**Automatic belt tensioner for a diesel engine: product brief**

**Who and why**
- Owners and service shops of diesel generator sets replace the tensioner with the accessory belt.
- A self-adjusting smooth idler presses on the belt's back. It keeps the belt tight as it wears and calms it at each firing stroke.
- Volume: 30,000 a year.

**Must fit**
- Belt: 8-rib PK, 28.5 mm wide. Its back may not bend tighter than 60 mm diameter.
- Bracket: flat face, which runs on behind the idler. The belt's centre plane lies 24 mm in front of it.
- Fixing: one M10 bolt (30 kN clamp), supplied with the engine and fitted from the front.
- Locating hole: for a 7 mm pin, 6 mm deep, 1 mm chamfer, 29 mm from the bolt. Seen from the engine, it lies 30° clockwise from the point opposite the slack idler. The belt lifts the idler clockwise.
- Tool: 1/2 inch square-drive wrench (ISO 1174), 400 mm long.

**Targets**
- Size with no belt: within 180 x 90 x 85 mm.
- Mass: at most 1.3 kg.
- Idler movement between its end positions: at least 45 mm.
- Push on the belt, damping left out: at least 240 N at mid-movement, and within 30% of that mid value over the whole movement.
- Damping: resists being pushed back at least 1.3 times as hard as it pushes when taking up slack.
- Idler parallel to the belt plane within 0.5°, play included.
- Release: at most 150 N on the wrench.

**Loads and surroundings**
- Peaks of 600 N on the idler at firing strokes.
- A fitter may pull 250 N on the wrench at the end of movement.
- Air from -30 to 100 °C, with dust, stones and spray.
- No greasing or adjustment in service.
- Arrives ready to bolt on, with its tensioning load held inside.

The designer's answer:

**One bolt, and a belt close to the bracket**

The bracket offers one bolt and one hole. A telescopic strut needs an anchor at each end, so I choose an arm that swings about the bolt, with the spring round the pivot.

The belt plane, 24 mm from the bracket, settles the layout. With the arm between spring housing and pulley, a 51 mm housing, an 18 mm arm and half a 34 mm pulley would put the belt 86 mm out. So the arm lies in front, and the spring cup and the pulley stand side by side behind it. The cup is 76.4 mm across and the pulley 70 mm. An 85 mm centre distance leaves 85 - 38.2 - 35 = 11.8 mm between them for the belt. A longer arm would need more spring torque for the same push.

The 45 mm of movement needs 45/85 rad, or 30°. I take 35°, which gives 52 mm along the arc.

**A spring that stays nearly constant**

At mid-travel the spring must give 240 N x 0.085 m = 20.4 N m. To stay within 30% over 17.5° each way, it must already be wound at least 17.5/0.3 = 58° there. I wind it 50° at the free stop, so 67.5° at mid-travel.

Round wire of 6.35 mm, 52 mm mean diameter and 5.25 coils gives Ed⁴/(64Dn) = 0.335 N m per degree. The torques are 16.7, 22.6 and 28.4 N m at free stop, middle and full lift, or 197, 266 and 335 N at the pulley. With 6 mm wire the middle would fall to 212 N. With 7 mm wire the coils would need 6.25 x 7 = 43.8 mm, and the room is 43 mm.

Bending stress at full lift is 32M/(πd³) x 1.10 for curvature = 1,245 MPa. That is high, but normal for shot-peened spring steel.

**Damping from the force already there**

A flat friction disc under axial load is the simple damper. For a fifth of the mid-travel torque, 4.5 N m, at 34 mm radius and a friction of 0.12, it needs 1,100 N of axial force. The spring, 53 mm free and pressed to 43 mm, gives only Gd⁴/(8D³n) x 10 = 216 N.

The torsion load itself is large enough, if the spring is loaded so that it unwinds. Its end then pushes a shoe along, and its first coil presses the same shoe outward a quarter turn further on. The arm's tab drives the shoe through a face that leans 35° at 25 mm radius, so its lever is 25 cos 35° = 20.5 mm. The spring puts a pure couple into the shoe, so the cup wall must answer the tab's force: 22.6/0.0205 = 1,100 N. A pad on the shoe rubs there. Over its projected 58 x 10 mm that is 1.9 MPa.

Friction torque is μ x 34.4/20.5 of the torque at the tab. At μ = 0.12 the arm resists lifting 1.2/0.8 = 1.5 times as hard as it pushes back, and at 0.2 twice as hard. The shoe floats radially and follows the pad's wear.

**Keeping the pulley square**

The arm turns on a steel tube through which the engine's bolt passes. Needle bearings would suffer under small swings without greasing, so I buy dry flanged polymer bushes, 25 mm bore. They have up to 0.18 mm of play. One bush 16.5 mm long would let the arm tilt 0.18/16.5 = 0.63°, over the limit. Two, at the ends of a 46.9 mm hub, hold it to 0.22°. The belt plane passes through the engine-side bush, so belt load hardly tips the arm.

The bolt's clamp must not squeeze the bushes. It runs down the tube to a 30 mm collar and through the cup's boss into the bracket. On the collar's 438 mm² that is 68 MPa. The soft spigot's 168 mm² sees 179 MPa, to be checked against its yield. The tube ends 0.5 mm short of the bracket, so the collar always bears. A plate staked on the front end retains the arm. The spring's axial push takes up the 0.6 mm end play against it.

**Stops that let the cup in**

Two shoulders in the cup stand between three lugs on the arm. At the free stop two 5 mm lugs hold the preload. At full lift one of these and a 10 mm lug share the wrench's force. The low lugs can pass under the shoulders while the cup is still 4.5 mm short of home, so the spring is wound by turning the cup.

**Materials and processes at 30,000 a year**

Cup and arm are die-cast in aluminium A380. The cup's wall and floor alone hold about 54 cm³; in iron they would add 243 g and break the mass limit. Casting asks for 1 to 2° of draft, walls of mostly 3 to 5 mm and ribs in place of lumps. The cup's rim, bore and boss face are machined. The arm's hub bore, bearing journal and thread are cut in one set-up, so that the axes are parallel, and the wrench's square is broached behind the pulley post.

The tube is cold-formed from C10C, with a hardened, ground journal and a soft end for staking. The shoe is pressed and sintered steel, its levels arranged for the punches, and the pad, polyamide 66 with 3% PTFE (still PA6 in the model), is moulded onto it. The pulley is glass-filled polyamide 6, moulded round its bearing. A pressed steel one would need a separate bearing fit. Shield and retaining plate are stamped from DC01, washer and pulley bolt cold-headed, and the V-ring compression-moulded in NBR. I buy the bushes and a sealed double-row 3203 bearing.

The pulley bolt, at 40 N m, clamps with about 40/(0.2 x 0.01) = 20 kN. On the inner ring's 207 mm² of cast shoulder that is 97 MPa. All but 1 mm of the engaged thread sits behind the shoulder, so it hardly pulls on the journal.

**Assembly**

1. Press the tube into the cup.
2. Press the bushes into the arm, stretch the seal on, and lay the arm on its back.
3. Set in the shoe with its pad, then the spring.
4. Lower the cup, turned back 62°, to 4.5 mm short of home. Turn it past the free stop and push it down.
5. Fit the retaining plate and stake the tube.
6. Add pulley with bearing, shield, washer and bolt.
7. Cycle the arm and record torque against angle.

**Check against the brief**

- Size: met, 160 x 79 x 76 mm over staked end and pin.
- Mass: met, 1.16 kg.
- Bracket, belt plane and tool: met. The belt runs 7 + 34/2 = 24 mm out, the 7 mm pin stands 5 mm high at 29 mm and 30°, the bolt's bore is 10.5 mm, and the wrench's square 12.9 mm, 16 mm deep. The pulley bolt's head stays 2 mm clear of the bracket's plane.
- Belt: met, pulley 70 mm across and 34 mm wide.
- Movement: met, 52 mm.
- Push: met with a nominal spring, 266 N at the middle and within 26% at both ends, damping left out. One coiled 12° short misses, with 219 N and 32%; it may be at most 6° short. While the arm takes up slack, friction of 0.12 leaves 266/1.2 = 222 N at the middle.
- Damping: 1.5 to 2 by the sum above; to be tested, since it rests on the pad's friction.
- Parallel: up to 0.22° from bush play. The bearing's clearance, deflection and wear add to that, so to be tested.
- Release: met with the wrench pointing away from the pivot. At μ = 0.2 full lift takes 28.4/(1 - 0.34) = 43 N m, or 89 N at 485 mm. With the wrench laid back over the pivot, its worst direction, the lever is 315 mm and the pull 137 N before bush friction, so that is to be tested. The longest spring makes it 156 N, a miss: the scatter must shrink, or the buyer be asked to rule that direction out.
- Wrench at the stop: 250 N x 0.485 m = 121 N m. Less the spring, that is 2,900 N on about 27 mm² of lug face, or 107 MPa if both lugs bear. The 5 mm lug alone would see about 350 MPa, past the yield near 160, so the lugs must grow or be shown to share. The pin takes what clamp friction doesn't, still to be worked out. To be tested.
- Peaks of 600 N: the post sees only 12 MPa at its shoulder. The damper's parts are the weak ones, below. To be tested.
- Temperature, dust and spray: to be tested. Bushes and bearing are greased or dry for life.
- Load held inside: met by the free stop, 16.7/0.0323 = 520 N, or 62 MPa even on one lug.

The pad's thrust bends the cup's floor at every stroke. In a floor of 3.5 mm I estimate 130 MPa at the foot of the spring's rest for 1,800 N, and so about 150 MPa for the 43/0.0205 = 2,100 N of a full lift by wrench, against a yield near 160. The longest spring that assembly takes makes that 150 x 97/85 = 171 MPa, and a cup that gives way would jerk the wrench in the fitter's hand. The floor is therefore 4.5 mm thick. Bending stress falls with the square of the thickness, here to 0.6 of those values: 79 MPa at every stroke, 91 MPa at full lift and 103 MPa with the longest spring. Even if it fell only in proportion to the thickness, the last would be 133 MPa. All this holds only with a flat bracket under the whole face.

Two margins are thin, and both stay open. The shoe carries about 220 MPa once the pad has bedded in, against a yield near 280; it must still be checked for fatigue and at the longest spring's thrust, 2,100 x 97/85 = 2,400 N. A spring coiled 12° long, the most that assembly takes, reaches 1,245 x 97/85 = 1,420 MPa, close to where such wire takes a set, so the torque record must catch it, and closer coiling must be agreed before release.

design.py (build123d, millimetres) builds the pieces and their assembly, and ends with product, the parts list, where each made piece names the folder of its shop programs. Its other words: bodies: what moves as one, the first standing still; joins: how the copies of a body hold; joints: a tree, each at 0 in the pose drawn; stops: copies that meet at the end of a range; springs: their two ends; order: each copy with the way it comes from, and how far; show: about six seconds of the product at work; stands: false if it is held, hung or bolted down; mounted: what a wall, door or bench holds; set: formed after fitting; part_of: the larger machine; yearly: how many are made in a year; spec: the ratings, loads, sizes and flows of such a product.

FILE: design.py
"""Automatic belt tensioner. Pieces are drawn with z along their axis, toward the engine; the arm's front is z = 0 and points to -x."""
from math import asin, cos, degrees, radians, sin, tan

from build123d import *
from build123d.topology import topo_explore_connected_faces


REACH = 85  # pivot to pulley
TRAVEL = 35  # degrees between the stops
DRAFT, ROOT = 2, 0.6  # degrees, and the radius at the root of a cast rib
SLOPE = tan(radians(DRAFT))

# Cup
CUP_R, CUP_EDGE, RIM, FACE, MOUTH = 38.2, 4, 2.5, 51, 1.3
PIN_D, PIN_H, PIN_AT, PIN_ANGLE = 7, 5, 29, -30
TRACK_R, FLOOR = 34.6, FACE - 4.5
BOSS_R, BOSS_END, BOSS_CHAMFER = 15, FACE - 13, 0.5
FLOOR_ROOT, REST_CORNER = 2.5, 1.5  # the pad's thrust bends the floor at every stroke, so wall, boss and rest blend into it

# Arm
HEAD_R, NOSE_R, ARM_EDGE = 39.5, 17, 1.5
BACK, WEB, RIB, CORNER, CROSSING, GATE = -18, 4, 3, 1.6, -47, (14, 2.8)
DECK_R, DECK, HUB_R, HUB_CHAMFER = TRACK_R, 1.5, 18.5, 0.8
WELL_R, WELL_FLOOR = 18, BACK + 4  # the retaining plate lies in this well and closes it but for a narrow gap
POST_R, SHOULDER_R, POST_ROOT = 13, 12.3, 0.5  # the shoulder backs the whole face of the inner ring
SQUARE, SQUARE_DEPTH, SQUARE_CORNER = 12.9, 16, 1  # broached socket for a 1/2 inch square drive (ISO 1174)

# Stops: two shoulders in the cup between three lugs on the arm. At assembly the two low lugs pass over the
# shoulders while the spring is wound; the high one passes none, and takes most of the wrench's force.
STOP_R, STOP_WIDTH, STOP_DRAFT, FIRST_STOP = 31.3, 11, 1.3, 268  # radius, then degrees
LUG_R, LUG_WIDTH, LUG_HEIGHTS = (STOP_R - 0.7, TRACK_R - 0.6), 28, (5, 5, 10)  # width in degrees
LUG_ENDS = [FIRST_STOP + k * (STOP_WIDTH + TRAVEL + LUG_WIDTH) for k in range(3)]

# Pivot
BORE, COUNTERBORE = 10.5, 13  # clears an M10 bolt (ISO 273 fine)
SEAT_D, TUBE_END = 17.5, FACE - 0.5  # the tube stays under the mounting face
COUNTERBORE_DEPTH, KNURL_PRESS = 6, 0.09
BUSH_BORE, BUSH_D, BUSH_LENGTH, FLANGE_D, FLANGE = 25, 28, 16.5, 35, 1.5  # ISO 3547 flanged bush
JOURNAL_D, END_PLAY = BUSH_BORE - 0.03, 0.6  # h9 for the bushes; the spring takes up the play
COLLAR_R, COLLAR = BOSS_R, 3  # spreads the mounting bolt's force over the cup's boss
PLATE_D, PLATE, PLATE_HOLE, SPIGOT_D, STAKE_D, STAKE = FLANGE_D, 3, 18.3, 18, 21, 1.5
JOURNAL_END, PLATE_SEAT = BOSS_END - COLLAR, WELL_FLOOR - FLANGE
HUB_END = JOURNAL_END - END_PLAY - FLANGE
HUB_WAIST = (WELL_FLOOR + HUB_END) / 2

# Spring, damper and seal
WIRE, COIL_R, COILS, PRELOAD = 6.35, 26, 5.25, 50  # 1/4 inch wire, left-hand, loaded so that it unwinds; 17 to 28 N m from stop to stop
FREE_LENGTH = 53  # pressed to FITTED_LENGTH, it holds the arm on the retaining plate with 220 N
GROWTH = 0.5  # the coil's radius grows so much at full lift
SHOE_R, SHOE_INNER_R, SHOE_H, SHOE_FLOOR, NOSE_H = 32, 20, 11, 1.5, 7.3  # the second coil passes over the nose
SHOE_RIB = 1.6  # the inner wall of the wire's channel ties nose to tail, and clears the free spring
SHOE_TAIL, TIP, SHOE_NOSE = 62, 180, 192  # degrees round the pivot
TAB_R, TAB_WIDTH, RAMP_R, WEDGE = (21.5, 29.5), 26, 25, 35  # the tab's face leans by WEDGE degrees and presses the shoe outward
RAMP = Rot(0, 0, SHOE_NOSE) * Pos(RAMP_R, 0) * Rot(0, 0, WEDGE)
PAD, KEYS, KEY_W, KEY_H = (80, 196), (90, 135, 180), 6, 0.8  # centred on the tab's thrust
SEAL_R, SEAL_BASE, SEAL_STRETCH = 37.8, 1.2, 0.015
SEAL_H, SEAL_ROOT, SEAL_TIP = RIM + 0.5, 1.5, 0.6  # the cup's rim bends the lip back
SEAT_H = 0.5  # the wire's least height over the cup's floor
COIL_START, COIL_END = DECK + SHOE_FLOOR + WIRE / 2, FLOOR - SEAT_H - WIRE / 2
FITTED_LENGTH = COIL_END - COIL_START + WIRE
PITCH, ANCHOR = (COIL_END - COIL_START) / COILS, (TIP - 360 * COILS) % 360

# Pulley and bearing
PULLEY_D, PULLEY_W, PULLEY_FRONT, RECESS_R, RIM_EDGE = 70, 34, FACE - 7, 31.2, 0.4  # for an 8-rib PK belt
BEARING_BORE, BEARING_D, BEARING_W, BEARING_EDGE = 17, 40, 17.5, 0.6  # bearing 3203-2RS
FRONT_RECESS, LIP, LIP_D = 6, 1.5, 36
PULLEY_HUB_R, PULLEY_WEB, PULLEY_RIBS, PULLEY_RIB, MOULD_DRAFT = 23.5, 2.5, 18, 1.8, 1
CROWN = 0.16  # centres the belt, and is the running face's draft
POST_D = BEARING_BORE - 0.01  # g6
BEARING_FRONT = PULLEY_FRONT - FRONT_RECESS - LIP
SHOULDER = BEARING_FRONT - BEARING_W
BEARING_SEAT = SHOULDER - (PULLEY_FRONT - PULLEY_W)  # from the pulley's rear face

# Shield, washer and bolt
SHIELD_D, SHEET, DISH_R = 58.6, 1, 19
DISH, DISH_FLAT_R, SHIELD_HOLE = 6, 12.9, BEARING_BORE + 0.2
WASHER_D, WASHER_H = 35.6, DISH + 2
BOLT_HEAD_D, BOLT_HEAD_H = 22, 3.5
LOBES_OUT, LOBES_IN, LOBE_R, SOCKET_DEPTH = 8.95, 6.45, 0.8, 4.3  # six-lobe socket, ISO 10664 size 50
BOLT_D, BOLT_PITCH, BOLT_LENGTH, BOLT_THREAD, POINT, NECK_D, NECK = 10, 1.5, 42, 22, 1, 13, 2.6  # M10
POST_END = BEARING_FRONT + SHEET + 1
THREAD_START, THREAD_END = SHOULDER - 16, SHOULDER + 1  # behind the shoulder, so that the bolt doesn't pull on the journal


def polar(r, angle):
    return r * cos(radians(angle)), r * sin(radians(angle))


def section(*corners):
    """Half a section to revolve about z, from corners (r, z) or (r, z, radius)."""
    with BuildSketch(Plane.XZ) as half:
        Polygon(*[c[:2] for c in corners], align=None)
        for r, z, radius in (c for c in corners if len(c) == 3):
            fillet(half.vertices().sort_by_distance((r, z, 0))[0], radius)
    return half.sketch


def sector(r0, r1, a0, a1, z, grow=0.0, corner=0.0):
    """A piece of a ring at height z between two radii and two angles, grown all round."""
    with BuildSketch(Plane((0, 0, z), x_dir=polar(-1, (a0 + a1) / 2), z_dir=(0, 0, 1))) as ring:
        Circle(r1 + grow)
        Circle(r0 - grow, mode=Mode.SUBTRACT)
        for angle in (90 + (a1 - a0) / 2, -90 - (a1 - a0) / 2):
            with Locations(polar(2 * r1 - grow, angle)):
                Rectangle(4 * r1, 4 * r1, rotation=angle, mode=Mode.INTERSECT)
        if corner:
            fillet(ring.vertices(), corner)
    return ring.sketch


def drafted(sketch, height, draft=DRAFT):
    """Ribs or cores that narrow away from their sketch, upward or downward."""
    solids = [Solid.extrude_taper(face, (0, 0, abs(height)), draft) for face in sketch.faces()]
    return solids if height > 0 else [solid.mirror(Plane.XY.offset(sketch.faces()[0].center().Z)) for solid in solids]


def roots(part, low, high):
    """The sharp inside corners of a casting or moulding between two heights."""
    def is_root(edge):
        normals = [Face(face).normal_at(edge @ 0.5) for face in topo_explore_connected_faces(edge, part)]
        return len(normals) == 2 and normals[0].dot(normals[1]) < 0.9 and part.is_inside(edge @ 0.5 + (normals[0] - normals[1]) * 0.05)
    return part.edges().filter_by_position(Axis.Z, low, high).filter_by(is_root)


def make_cup(stock=0.0):
    """With stock it is the raw casting."""
    rim, bore, boss_end = RIM - stock, SEAT_D / 2, BOSS_END - stock
    depth = FLOOR - rim
    with BuildPart() as cup:
        wall = section((0, FACE), (CUP_R - (FACE - RIM) * SLOPE, FACE, CUP_EDGE), (CUP_R + stock * SLOPE, rim), (TRACK_R + stock * SLOPE, rim),
                       (TRACK_R - (FLOOR - RIM) * SLOPE, FLOOR), (BOSS_R + (FLOOR - BOSS_END) * SLOPE, FLOOR), (BOSS_R, boss_end), (0, boss_end))
        revolve(Rot(0, 0, 45) * wall, Axis.Z)
        # A rest that holds the spring's last coil in
        add(drafted(sector(COIL_R + WIRE / 2 - 0.2, TRACK_R + 1, ANCHOR + 84, ANCHOR + 96, FLOOR, corner=REST_CORNER), -WIRE - 2.5))
        fillet(roots(cup.part, RIM, FACE), FLOOR_ROOT)
        # Shoulders that stop the arm's lugs
        for start in LUG_ENDS[:2]:
            foot = sector(STOP_R, TRACK_R + 0.5, start, start + STOP_WIDTH, FLOOR, grow=(FLOOR - DECK) * tan(radians(STOP_DRAFT)))
            add(drafted(foot, -depth, STOP_DRAFT))
        # The spring's abutment and three seats
        add(drafted(sector(BOSS_R - 1, TRACK_R, ANCHOR - 13, ANCHOR, FLOOR), 0.5 - SEAT_H - WIRE))
        for angle in (30, 150, 280):
            add(drafted(sector(BOSS_R - 1, TRACK_R, ANCHOR + angle, ANCHOR + angle + 16, FLOOR), -SEAT_H - PITCH * angle / 360))
        fillet(roots(cup.part, RIM, FACE), ROOT)
        # Locating pin
        pin, r = Pos(*polar(PIN_AT, PIN_ANGLE), FACE), PIN_D / 2
        revolve(pin * section((0, -2), (r + 0.7, -2), (r + 0.7, -0.1), (r, 0.3, 0.6), (r - PIN_H * SLOPE, PIN_H, 0.8), (0, PIN_H)), Axis(pin))
        # Seat of the pivot tube
        cored = [(bore - stock, FACE - MOUTH - stock), (bore - 2.2 * stock, boss_end)]
        reamed = [(bore, FACE - MOUTH), (bore, BOSS_END + BOSS_CHAMFER), (bore + BOSS_CHAMFER, BOSS_END)]
        revolve(section((0, FACE), (bore + MOUTH, FACE), *(cored if stock else reamed), (0, boss_end)), Axis.Z, mode=Mode.SUBTRACT)
    return cup.part


def arm_outline(inset=0.0):
    angle = 90 + degrees(asin((HEAD_R - NOSE_R) / REACH))
    (hx, hy), (nx, ny) = polar(HEAD_R - inset, angle), polar(NOSE_R - inset, angle)
    with BuildSketch() as outline:
        with BuildLine():
            ThreePointArc((hx, -hy), (HEAD_R - inset, 0), (hx, hy))
            Line((hx, hy), (nx - REACH, ny))
            ThreePointArc((nx - REACH, ny), (inset - NOSE_R - REACH, 0), (nx - REACH, -ny))
            Line((nx - REACH, -ny), (hx, -hy))
        make_face()
    return outline.sketch


def make_arm(stock=0.0):
    """With stock it is the raw casting."""
    post, journal = Pos(-REACH, 0), POST_D / 2
    with BuildPart() as arm:
        add(drafted(arm_outline(), BACK))
        fillet(arm.edges().group_by(Axis.Z)[-1], ARM_EDGE)
        fillet(arm.edges().group_by(Axis.Z)[0], 0.8)
        # Ribbed back
        with BuildSketch(Plane.XY.offset(BACK)):
            add(arm_outline(RIB + CORNER - BACK * SLOPE))
            Circle(WELL_R + RIB + CORNER, mode=Mode.SUBTRACT)
            with Locations(post):
                Circle(NOSE_R + CORNER - 0.5, mode=Mode.SUBTRACT)
            with PolarLocations(HEAD_R - 10, 5, -110, 275):
                Rectangle(24, RIB + 2 * CORNER, mode=Mode.SUBTRACT)
            with Locations((CROSSING, 0)):
                for angle in (-52, 0, 52):
                    Rectangle(REACH, RIB + 2 * CORNER, rotation=angle, mode=Mode.SUBTRACT)
            with Locations(post), PolarLocations(SQUARE / 2 + RIB + CORNER + 0.5, 4):
                Rectangle(1, 2.5)
            offset(amount=CORNER)
        extrude(amount=-BACK - WEB, taper=2.5, mode=Mode.SUBTRACT)
        fillet(arm.edges().filter_by_position(Axis.Z, -WEB - 0.01, -WEB + 0.01), 0.8)
        # Land where the gate is trimmed off
        with Locations((HEAD_R, 0, -ARM_EDGE)):
            Box(2, *GATE, align=(Align.MAX, Align.CENTER, Align.MAX))
        # Deck for the seal, and the hub
        revolve(section((0, 0), (DECK_R, 0), (DECK_R, DECK), (HUB_R, DECK, 1), (HUB_R - HUB_END * SLOPE / 2, HUB_END + stock), (0, HUB_END + stock)), Axis.Z)
        # The tab that drives the shoe, two seats for the spring, and the stop lugs
        with BuildSketch(Plane.XY.offset(DECK), mode=Mode.PRIVATE) as tab:
            add(sector(*TAB_R, TIP, SHOE_NOSE + TAB_WIDTH, 0))
            with Locations(RAMP * Pos(0, -0.6)):
                Rectangle(30, 30, align=(Align.CENTER, Align.MAX), mode=Mode.SUBTRACT)
            fillet(tab.vertices(), 0.8)
        add(drafted(tab.sketch, NOSE_H))
        for angle in (SHOE_TAIL - 3, -60):
            add(drafted(sector(COIL_R - 3, COIL_R + 2, angle - 10, angle, DECK, corner=0.8), SHOE_FLOOR + PITCH * (TIP - angle) / 360))
        for end, height in zip(LUG_ENDS, LUG_HEIGHTS):
            add(drafted(sector(*LUG_R, end - LUG_WIDTH, end, DECK, corner=0.6), height, STOP_DRAFT))
        fillet(roots(arm.part, DECK - 0.1, HUB_END), ROOT)
        if not stock:  # the tab's face is cast proud, and milled square to the deck
            with BuildSketch(Plane(RAMP * Pos(0, 0, DECK) * Rot(0, 90, 0)), mode=Mode.PRIVATE) as cut:
                RectangleRounded(NOSE_H + 1, 4, POST_ROOT, align=(Align.MAX, Align.MAX))
            extrude(cut.sketch, 6.2, both=True, mode=Mode.SUBTRACT)
        # Post with the bearing's journal
        revolve(post * section((0, -1), (POST_R + 2, -1), (POST_R + 2, 0), (POST_R, 0, 1.5), (SHOULDER_R, SHOULDER + stock),
                               (journal + 2 * stock, SHOULDER + stock, POST_ROOT), (journal + stock, POST_END), (0, POST_END)), Axis(post))
        # Square drive behind the post, room for its chips, and the bolt's thread
        with BuildSketch(Plane.XY.offset(BACK)):
            with Locations(post):
                RectangleRounded(SQUARE - stock, SQUARE - stock, SQUARE_CORNER)
        extrude(amount=SQUARE_DEPTH, taper=1 if stock else 0, mode=Mode.SUBTRACT)
        cored = [(3.4, THREAD_START), (4.6, POST_END)]
        tapped = [(BOLT_D / 2, THREAD_START), (BOLT_D / 2, THREAD_END), (BORE / 2, THREAD_END + 0.1), (BORE / 2, POST_END)]
        floor = BACK + SQUARE_DEPTH
        revolve(post * section((0, floor), (5.9, floor), (5.7, THREAD_START, ROOT), *(cored if stock else tapped), (0, POST_END)), Axis(post), mode=Mode.SUBTRACT)
        # Well for the retaining plate, and the bushes' seat
        bore = BUSH_D / 2
        mouth = [(bore - stock, HUB_END + stock)] if stock else [(bore, HUB_END - HUB_CHAMFER), (bore + HUB_CHAMFER, HUB_END)]
        revolve(section((0, BACK), (WELL_R + 0.3, BACK), (WELL_R, WELL_FLOOR, 0.4), (bore + HUB_CHAMFER, WELL_FLOOR), (bore - stock, WELL_FLOOR + HUB_CHAMFER + stock),
                        (bore - 2.5 * stock, HUB_WAIST), *mouth, (0, HUB_END + stock)), Axis.Z, mode=Mode.SUBTRACT)
    return arm.part


def tube_corners(staked=True, stock=0.0):
    """The pivot tube's outside, from the staked end to the engine's end; the seat is knurled."""
    seat, journal, spigot, plate = (SEAT_D + KNURL_PRESS) / 2, JOURNAL_D / 2 + stock, SPIGOT_D / 2, PLATE_SEAT - PLATE
    tail = STAKE * (STAKE_D**2 - BORE**2) / (SPIGOT_D**2 - BORE**2)
    end = [(STAKE_D / 2, plate - STAKE, 0.5), (STAKE_D / 2, plate), (spigot, plate)] if staked else [(spigot, plate - tail)]
    return [*end, (spigot, PLATE_SEAT), (journal - 0.4, PLATE_SEAT), (journal, PLATE_SEAT + 0.4), (journal, JOURNAL_END - 0.4),
            (journal + 0.4, JOURNAL_END), (COLLAR_R - 0.3, JOURNAL_END), (COLLAR_R, JOURNAL_END + 0.3), (COLLAR_R, BOSS_END), (seat, BOSS_END),
            (seat, TUBE_END - 0.8), (seat - 0.3, TUBE_END)]


def tube_mouth():
    """The counterbore at the engine's end."""
    r, step = COUNTERBORE / 2, FACE - COUNTERBORE_DEPTH
    return [(r + 0.5, TUBE_END), (r, TUBE_END - 0.5), (r, step), (BORE / 2, step - 0.7)]


def make_tube(staked=True):
    outside = tube_corners(staked)
    with BuildPart() as tube:
        revolve(section((BORE / 2, outside[0][1]), *outside, *tube_mouth()), Axis.Z)
    return tube.part


def make_bush():
    bore, seat = BUSH_BORE / 2 + 0.06, BUSH_D / 2 + 0.02  # the bore closes to the middle of E10 when it is pressed in
    with BuildPart() as bush:
        revolve(section((bore, 0, 0.3), (FLANGE_D / 2, 0), (FLANGE_D / 2, FLANGE), (seat, FLANGE), (seat, BUSH_LENGTH - 0.8), (seat - 0.4, BUSH_LENGTH),
                        (bore, BUSH_LENGTH)), Axis.Z)
    return bush.part


def make_plate():
    with BuildPart() as plate:
        with BuildSketch():
            Circle(PLATE_D / 2)
            Circle(PLATE_HOLE / 2, mode=Mode.SUBTRACT)
        extrude(amount=PLATE)
    return plate.part


def make_seal():
    """A V-ring: its body grips the arm's deck, and its thin lip wipes the cup's rim."""
    bore, root = DECK_R * (1 - SEAL_STRETCH), DECK_R + 0.1
    with BuildPart() as seal:
        revolve(section((bore, 0), (SEAL_R, 0), (SEAL_R, SEAL_BASE), (root + SEAL_ROOT, SEAL_BASE, 0.15), (SEAL_R, SEAL_H - SEAL_TIP),
                        (SEAL_R - SEAL_TIP, SEAL_H), (root, SEAL_BASE), (bore, SEAL_BASE)), Axis.Z)
    return seal.part


def make_spring():
    """As fitted, at the free stop."""
    with BuildPart() as spring:
        with BuildLine():
            coil = Helix(PITCH, PITCH * COILS, COIL_R, lefthand=True)
        with BuildSketch(Plane(coil @ 0, z_dir=coil % 0)):
            Circle(WIRE / 2)
        sweep(is_frenet=True)
    return spring.part


def dovetails():
    """The keys that tie the pad to the shoe."""
    inner, outer, wide = SHOE_R - KEY_H, SHOE_R + 1, KEY_W / 2
    with BuildSketch() as keys:
        for angle in KEYS:
            with Locations(Rot(0, 0, angle)):
                Polygon((inner, wide), (inner, -wide), (outer, 0.8 - wide), (outer, wide - 0.8), align=None)
        fillet(keys.vertices(), 0.4)
    return keys.sketch


def shoe_outline():
    with BuildSketch() as outline:
        add(sector(SHOE_INNER_R, SHOE_R, SHOE_TAIL, SHOE_NOSE + TAB_WIDTH, 0))
        with Locations(RAMP):
            Rectangle(30, 30, align=(Align.CENTER, Align.MIN), mode=Mode.SUBTRACT)
        fillet(outline.vertices(), 0.6)
        add(dovetails(), mode=Mode.SUBTRACT)
    return outline.sketch


def make_shoe():
    """The wire's tip bears on the nose, and the coil on the wall a quarter turn behind it."""
    with BuildPart() as shoe:
        extrude(shoe_outline(), SHOE_H)
        with Locations((0, -GROWTH, NOSE_H)):
            room = Cylinder(COIL_R + WIRE / 2 + GROWTH, SHOE_H, align=(Align.CENTER, Align.CENTER, Align.MIN), mode=Mode.SUBTRACT)
        channel = extrude(sector(SHOE_INNER_R + SHOE_RIB, SHOE_R, SHOE_TAIL - 5, TIP, SHOE_FLOOR, corner=1), SHOE_H, mode=Mode.PRIVATE)
        add(channel & Pos(0, 0, -NOSE_H) * room, mode=Mode.SUBTRACT)
        # Clears the root of the tab
        with Locations(RAMP * Rot(45, 0, 0)):
            Box(20, 1, 1, mode=Mode.SUBTRACT)
    return shoe.part


def make_pad():
    with BuildPart() as pad:
        add(drafted(sector(SHOE_R - 1, TRACK_R + (RIM - DECK) * SLOPE, *PAD, 0), SHOE_H))
        Cylinder(SHOE_R, 2 * SHOE_H, mode=Mode.SUBTRACT)
        extrude(dovetails(), SHOE_H)
    return pad.part


def make_pulley():
    """Moulded round the bearing, whose outer ring it holds between two lips."""
    r, c, seat, lip, lean = PULLEY_D / 2, RIM_EDGE, BEARING_D / 2, LIP_D / 2, tan(radians(MOULD_DRAFT))
    low, high = BEARING_SEAT, BEARING_SEAT + BEARING_W
    rear, front, depth = low - LIP, high + LIP, LIP + (BEARING_W - PULLEY_WEB) / 2
    web, half = front - depth, PULLEY_RIB / 2
    with BuildPart() as pulley:
        revolve(section((r - CROWN, 0, c), (r, PULLEY_W / 2), (r - CROWN, PULLEY_W, c), (RECESS_R, PULLEY_W, c), (RECESS_R - (PULLEY_W - web) * lean, web, 0.8),
                        (PULLEY_HUB_R + depth * lean, web, 0.8), (PULLEY_HUB_R, front, 0.8), (lip + 0.2, front), (lip, high), (seat, high, BEARING_EDGE),
                        (seat, low, BEARING_EDGE), (lip, low), (lip + 0.2, rear), (RECESS_R - rear * lean, rear), (RECESS_R, 0, c)), Axis.Z)
        # Pockets between the ribs behind the web
        pocket = drafted(sector(PULLEY_HUB_R - half, RECESS_R - 0.2 + half, 0, 360 / PULLEY_RIBS, rear, grow=-half, corner=1.2), depth, MOULD_DRAFT)[0]
        with PolarLocations(0, PULLEY_RIBS):
            add(pocket.fillet(0.8, pocket.edges().group_by(Axis.Z)[-1]), mode=Mode.SUBTRACT)
    return pulley.part


def make_inner_ring():
    with BuildPart() as ring:
        revolve(section((BEARING_BORE / 2, 0, BEARING_EDGE), (12.2, 0), (12.2, BEARING_W), (BEARING_BORE / 2, BEARING_W, BEARING_EDGE)), Axis.Z)
    return ring.part

def make_outer_ring():
    """With the balls and both seals."""
    with BuildPart() as ring:
        revolve(section((12.3, 0.5), (17, 0.5), (17, 0), (BEARING_D / 2, 0, BEARING_EDGE), (BEARING_D / 2, BEARING_W, BEARING_EDGE),
                        (17, BEARING_W), (17, BEARING_W - 0.5), (12.3, BEARING_W - 0.5)), Axis.Z)
    return ring.part

def make_shield(hole=SHIELD_HOLE, diameter=SHIELD_D):
    with BuildPart() as shield:
        with BuildSketch(Plane.XZ):
            with BuildLine():
                FilletPolyline((hole / 2, SHEET), (DISH_FLAT_R, SHEET), (DISH_R - 0.7, SHEET + 2.7), (DISH_R + 0.2, SHEET + DISH),
                               (diameter / 2, SHEET + DISH), radius=[2, 2, 3])
                offset(amount=SHEET, side=Side.RIGHT)
            make_face()
        revolve(axis=Axis.Z)
    return shield.part


def washer_corners():
    """From the recess for the post's end, round the outside, to the seat of the bolt's neck."""
    r, recess = WASHER_D / 2, SHIELD_HOLE / 2
    return [(BORE / 2, 1.6), (recess, 1.6), (recess, 0), (DISH_FLAT_R - 0.6, 0), (r, WASHER_H / 2), (r, WASHER_H - 0.3), (r - 0.3, WASHER_H),
            (NECK_D / 2 + 0.3, WASHER_H), (BORE / 2, WASHER_H - NECK)]


def make_washer():
    with BuildPart() as washer:
        revolve(section(*washer_corners()), Axis.Z)
    return washer.part


def six_lobes():
    with BuildSketch() as lobes:
        with BuildLine():
            for angle in range(0, 360, 60):
                centre = Vector(polar(LOBES_OUT / 2 - LOBE_R, angle))
                start, end = (centre + Vector(polar(LOBE_R, angle + side * 68)) for side in (-1, 1))
                ThreePointArc(start, polar(LOBES_OUT / 2, angle), end)
                ThreePointArc(end, polar(LOBES_IN / 2, angle + 30), start.rotate(Axis.Z, 60))
        make_face()
    return lobes.sketch


def bolt_head():
    """From the neck, round the head, to the middle of the socket."""
    r, floor, core = BOLT_HEAD_D / 2, BOLT_HEAD_H - SOCKET_DEPTH, LOBES_IN / 2 - 0.1
    return [(BOLT_D / 2, -NECK), (NECK_D / 2, 0), (r - 0.3, 0), (r, 0.3), (r, BOLT_HEAD_H - 0.4), (r - 0.4, BOLT_HEAD_H),
            (LOBES_OUT / 2 + 0.2, BOLT_HEAD_H), (core, BOLT_HEAD_H - 0.7), (core, floor), (0, floor - 0.9)]


def make_bolt():
    r = BOLT_D / 2
    with BuildPart() as bolt:
        revolve(section((0, -BOLT_LENGTH), (r - POINT, -BOLT_LENGTH), (r, POINT - BOLT_LENGTH), *bolt_head()), Axis.Z)
        extrude(Pos(0, 0, BOLT_HEAD_H) * six_lobes(), SOCKET_DEPTH, dir=(0, 0, -1), mode=Mode.SUBTRACT)
    return bolt.part


PIVOT = Pos(0, 0, HEAD_R) * Rot(90, 0, 0) * Rot(0, 0, degrees(asin((HEAD_R - PULLEY_D / 2) / REACH)))
IDLER = PIVOT * Pos(-REACH, 0)


def point(frame, x=0.0, y=0.0, z=0.0):
    return list((frame * Pos(x, y, z)).position)


if __name__ == "__main__":
    bush = make_bush()
    assembly = Compound(children=[
        PIVOT * make_cup(),  # Cup-1
        PIVOT * make_tube(),  # Pivot tube-1
        PIVOT * Pos(0, 0, PLATE_SEAT - PLATE) * make_plate(),  # Retaining plate-1
        PIVOT * Pos(0, 0, COIL_START) * Rot(0, 0, TIP) * make_spring(),  # Torsion spring-1
        PIVOT * make_arm(),  # Arm-1
        PIVOT * Pos(0, 0, PLATE_SEAT) * bush,  # Pivot bush-1
        PIVOT * Pos(0, 0, HUB_END + FLANGE) * Rot(180, 0, 0) * bush,  # Pivot bush-2
        PIVOT * make_seal(),  # Dust seal-1
        PIVOT * Pos(0, 0, DECK) * make_shoe(),  # Damper shoe-1
        PIVOT * Pos(0, 0, DECK) * make_pad(),  # Friction pad-1
        IDLER * Pos(0, 0, PULLEY_FRONT - PULLEY_W) * make_pulley(),  # Pulley-1
        IDLER * Pos(0, 0, SHOULDER) * make_inner_ring(),  # Bearing inner ring-1
        IDLER * Pos(0, 0, SHOULDER) * make_outer_ring(),  # Bearing outer ring-1
        IDLER * Pos(0, 0, BEARING_FRONT) * make_shield(),  # Dust shield-1
        IDLER * Pos(0, 0, BEARING_FRONT + SHEET) * make_washer(),  # Clamp washer-1
        IDLER * Pos(0, 0, BEARING_FRONT + SHEET + WASHER_H) * Rot(0, 0, 40) * make_bolt(),  # Pulley bolt-1
    ])

AXIS, BEARING = [0, 1, 0], "double-row ball bearing 3203-2RS C3, high-temperature grease, 17 x 40 x 17.5"
product = {
    "name": "Automatic belt tensioner",
    "yearly": 30000,
    "pieces": {
        "Cup": {"folder": "cup", "material": "aluminium A380", "finish": "aluminium"},
        "Arm": {"folder": "arm", "material": "aluminium A380", "finish": "aluminium",
                "threads": [{"male": False, "d": BOLT_D, "pitch": BOLT_PITCH, "from": [-REACH, 0, THREAD_END], "to": [-REACH, 0, THREAD_START]}]},
        "Pivot tube": {"folder": "pivot_tube", "material": "cold-heading steel C10C", "finish": "blackened steel", "set": True},
        "Pivot bush": {"bought": "dry-running polymer flanged plain bearing, 130 C, ISO 3547 25 x 28 x 16.5", "material": "PA6", "finish": "dark grey plastic", "grams": 4},
        "Retaining plate": {"folder": "retaining_plate", "material": "steel DC01", "finish": "zinc steel"},
        "Torsion spring": {"folder": "torsion_spring", "material": "spring steel", "finish": "blackened steel"},
        "Damper shoe": {"folder": "damper_shoe", "material": "sintered steel", "finish": "blackened steel"},
        "Friction pad": {"folder": "friction_pad", "material": "PA6", "finish": "white plastic"},
        "Dust seal": {"folder": "dust_seal", "material": "rubber NBR", "finish": "black rubber"},
        "Pulley": {"folder": "pulley", "material": "PA6-GF30", "finish": "black plastic"},
        "Dust shield": {"folder": "dust_shield", "material": "steel DC01", "finish": "zinc steel"},
        "Clamp washer": {"folder": "clamp_washer", "material": "cold-heading steel C10C", "finish": "zinc steel"},
        "Pulley bolt": {"folder": "pulley_bolt", "material": "bolt steel 23MnB4", "finish": "zinc steel",
                        "threads": [{"male": True, "d": BOLT_D, "pitch": BOLT_PITCH, "from": [0, 0, BOLT_THREAD - BOLT_LENGTH], "to": [0, 0, -BOLT_LENGTH]}]},
        "Bearing inner ring": {"bought": BEARING, "material": "bearing steel 100Cr6", "finish": "steel", "grams": 25},
        "Bearing outer ring": {"bought": BEARING, "material": "bearing steel 100Cr6", "finish": "steel", "grams": 70},
    },
    "bodies": {
        "base": ["Cup-1", "Pivot tube-1", "Retaining plate-1", "Torsion spring-1"],
        # Shoe and pad turn with the arm because the spring holds them on its tab; they float outward as the pad wears
        "arm": ["Arm-1", "Pivot bush-1", "Pivot bush-2", "Dust seal-1", "Damper shoe-1", "Friction pad-1",
                "Bearing inner ring-1", "Dust shield-1", "Clamp washer-1", "Pulley bolt-1"],
        "pulley": ["Pulley-1", "Bearing outer ring-1"],
    },
    "joins": [
        ["Pivot tube-1", "Cup-1", "press"],  # on a knurl, up to the collar
        ["Pivot tube-1", "Retaining plate-1", "stake"],
        ["Pivot bush-1", "Arm-1", "press"],
        ["Pivot bush-2", "Arm-1", "press"],
        ["Dust seal-1", "Arm-1", "press"],  # stretched over the deck
        ["Friction pad-1", "Damper shoe-1", "overmould"],
        ["Pulley-1", "Bearing outer ring-1", "overmould"],
        ["Pulley bolt-1", "Arm-1", "glue"],  # thread locker; tightened to 40 N m
    ],
    "joints": [
        {"name": "lift", "type": "hinge", "on": "base", "moves": "arm", "at": point(PIVOT), "axis": AXIS, "range": [0, TRAVEL]},
        {"name": "spin", "type": "hinge", "on": "arm", "moves": "pulley", "at": point(IDLER, z=SHOULDER + BEARING_W / 2), "axis": AXIS},
    ],
    "stops": [{"joint": "lift", "at": angle, "between": ["Arm-1", "Cup-1"]} for angle in (0, TRAVEL)],
    "springs": [{"copy": "Torsion spring-1", "from": ["base", point(PIVOT, *polar(COIL_R, ANCHOR), COIL_END)], "to": ["arm", point(PIVOT, *polar(COIL_R, TIP), COIL_START)]}],
    "order": [
        {"put": ["Arm-1"]},  # on its back in the fixture
        {"put": ["Pivot bush-1"], "from": AXIS, "travel": 20},
        {"put": ["Pivot bush-2"], "from": [0, -1, 0], "travel": 15},
        {"put": ["Dust seal-1"], "from": [0, -1, 0], "travel": 45},
        {"group": "damper", "steps": [{"put": ["Damper shoe-1"]}, {"put": ["Friction pad-1"], "from": [0, -1, 0], "travel": 15}]},  # in the mould
        {"put": ["@damper"], "from": [0, -1, 0], "travel": 40},  # on the deck, against the tab
        {"put": ["Torsion spring-1"], "from": [0, -1, 0], "travel": 40},
        {"group": "housing", "steps": [{"put": ["Cup-1"]}, {"put": ["Pivot tube-1"], "from": AXIS, "travel": 60}]},
        # The cup comes down turned back by PRELOAD, and 12 degrees more for the spring's scatter. 4.5 mm short of home the spring
        # is already pressed on its seats and the pad is in its track; there the cup is turned past the free stop and pushed home
        {"put": ["@housing"], "from": [0, -1, 0], "travel": 75},
        {"put": ["Retaining plate-1"], "from": AXIS, "travel": 15},
        {"group": "idler", "steps": [{"put": ["Bearing inner ring-1", "Bearing outer ring-1"]}, {"put": ["Pulley-1"], "from": [0, -1, 0], "travel": 35}]},  # in the mould
        {"put": ["@idler"], "from": [0, -1, 0], "travel": 45},
        {"put": ["Dust shield-1"], "from": [0, -1, 0], "travel": 20},
        {"put": ["Clamp washer-1"], "from": [0, -1, 0], "travel": 20},
        {"put": ["Pulley bolt-1"], "from": [0, -1, 0], "travel": 45},
    ],
    "show": [
        {"move": {"lift": TRAVEL}, "seconds": 1.5},
        {"move": {"lift": TRAVEL / 2}, "seconds": 0.8},
        {"move": {"spin": 720, "lift": TRAVEL / 2 + 4}, "seconds": 1.3, "steady": True},
        {"move": {"spin": 1440, "lift": TRAVEL / 2 - 4}, "seconds": 1.3, "steady": True},
        {"move": {"lift": 0}, "seconds": 1},
    ],
    "spec": {
        "size": [160, 76, 79],
        "grams": 1160,
        # The belt's peak load, and 250 N on a 400 mm wrench in the square drive
        "loads": [{"on": "Pulley-1", "newtons": 600, "way": [0, 0, 1]}, {"joint": "lift", "newton_metres": 120}],
    },
    "stands": False,
    "mounted": ["Cup-1"],
    "part_of": "diesel engine",
}
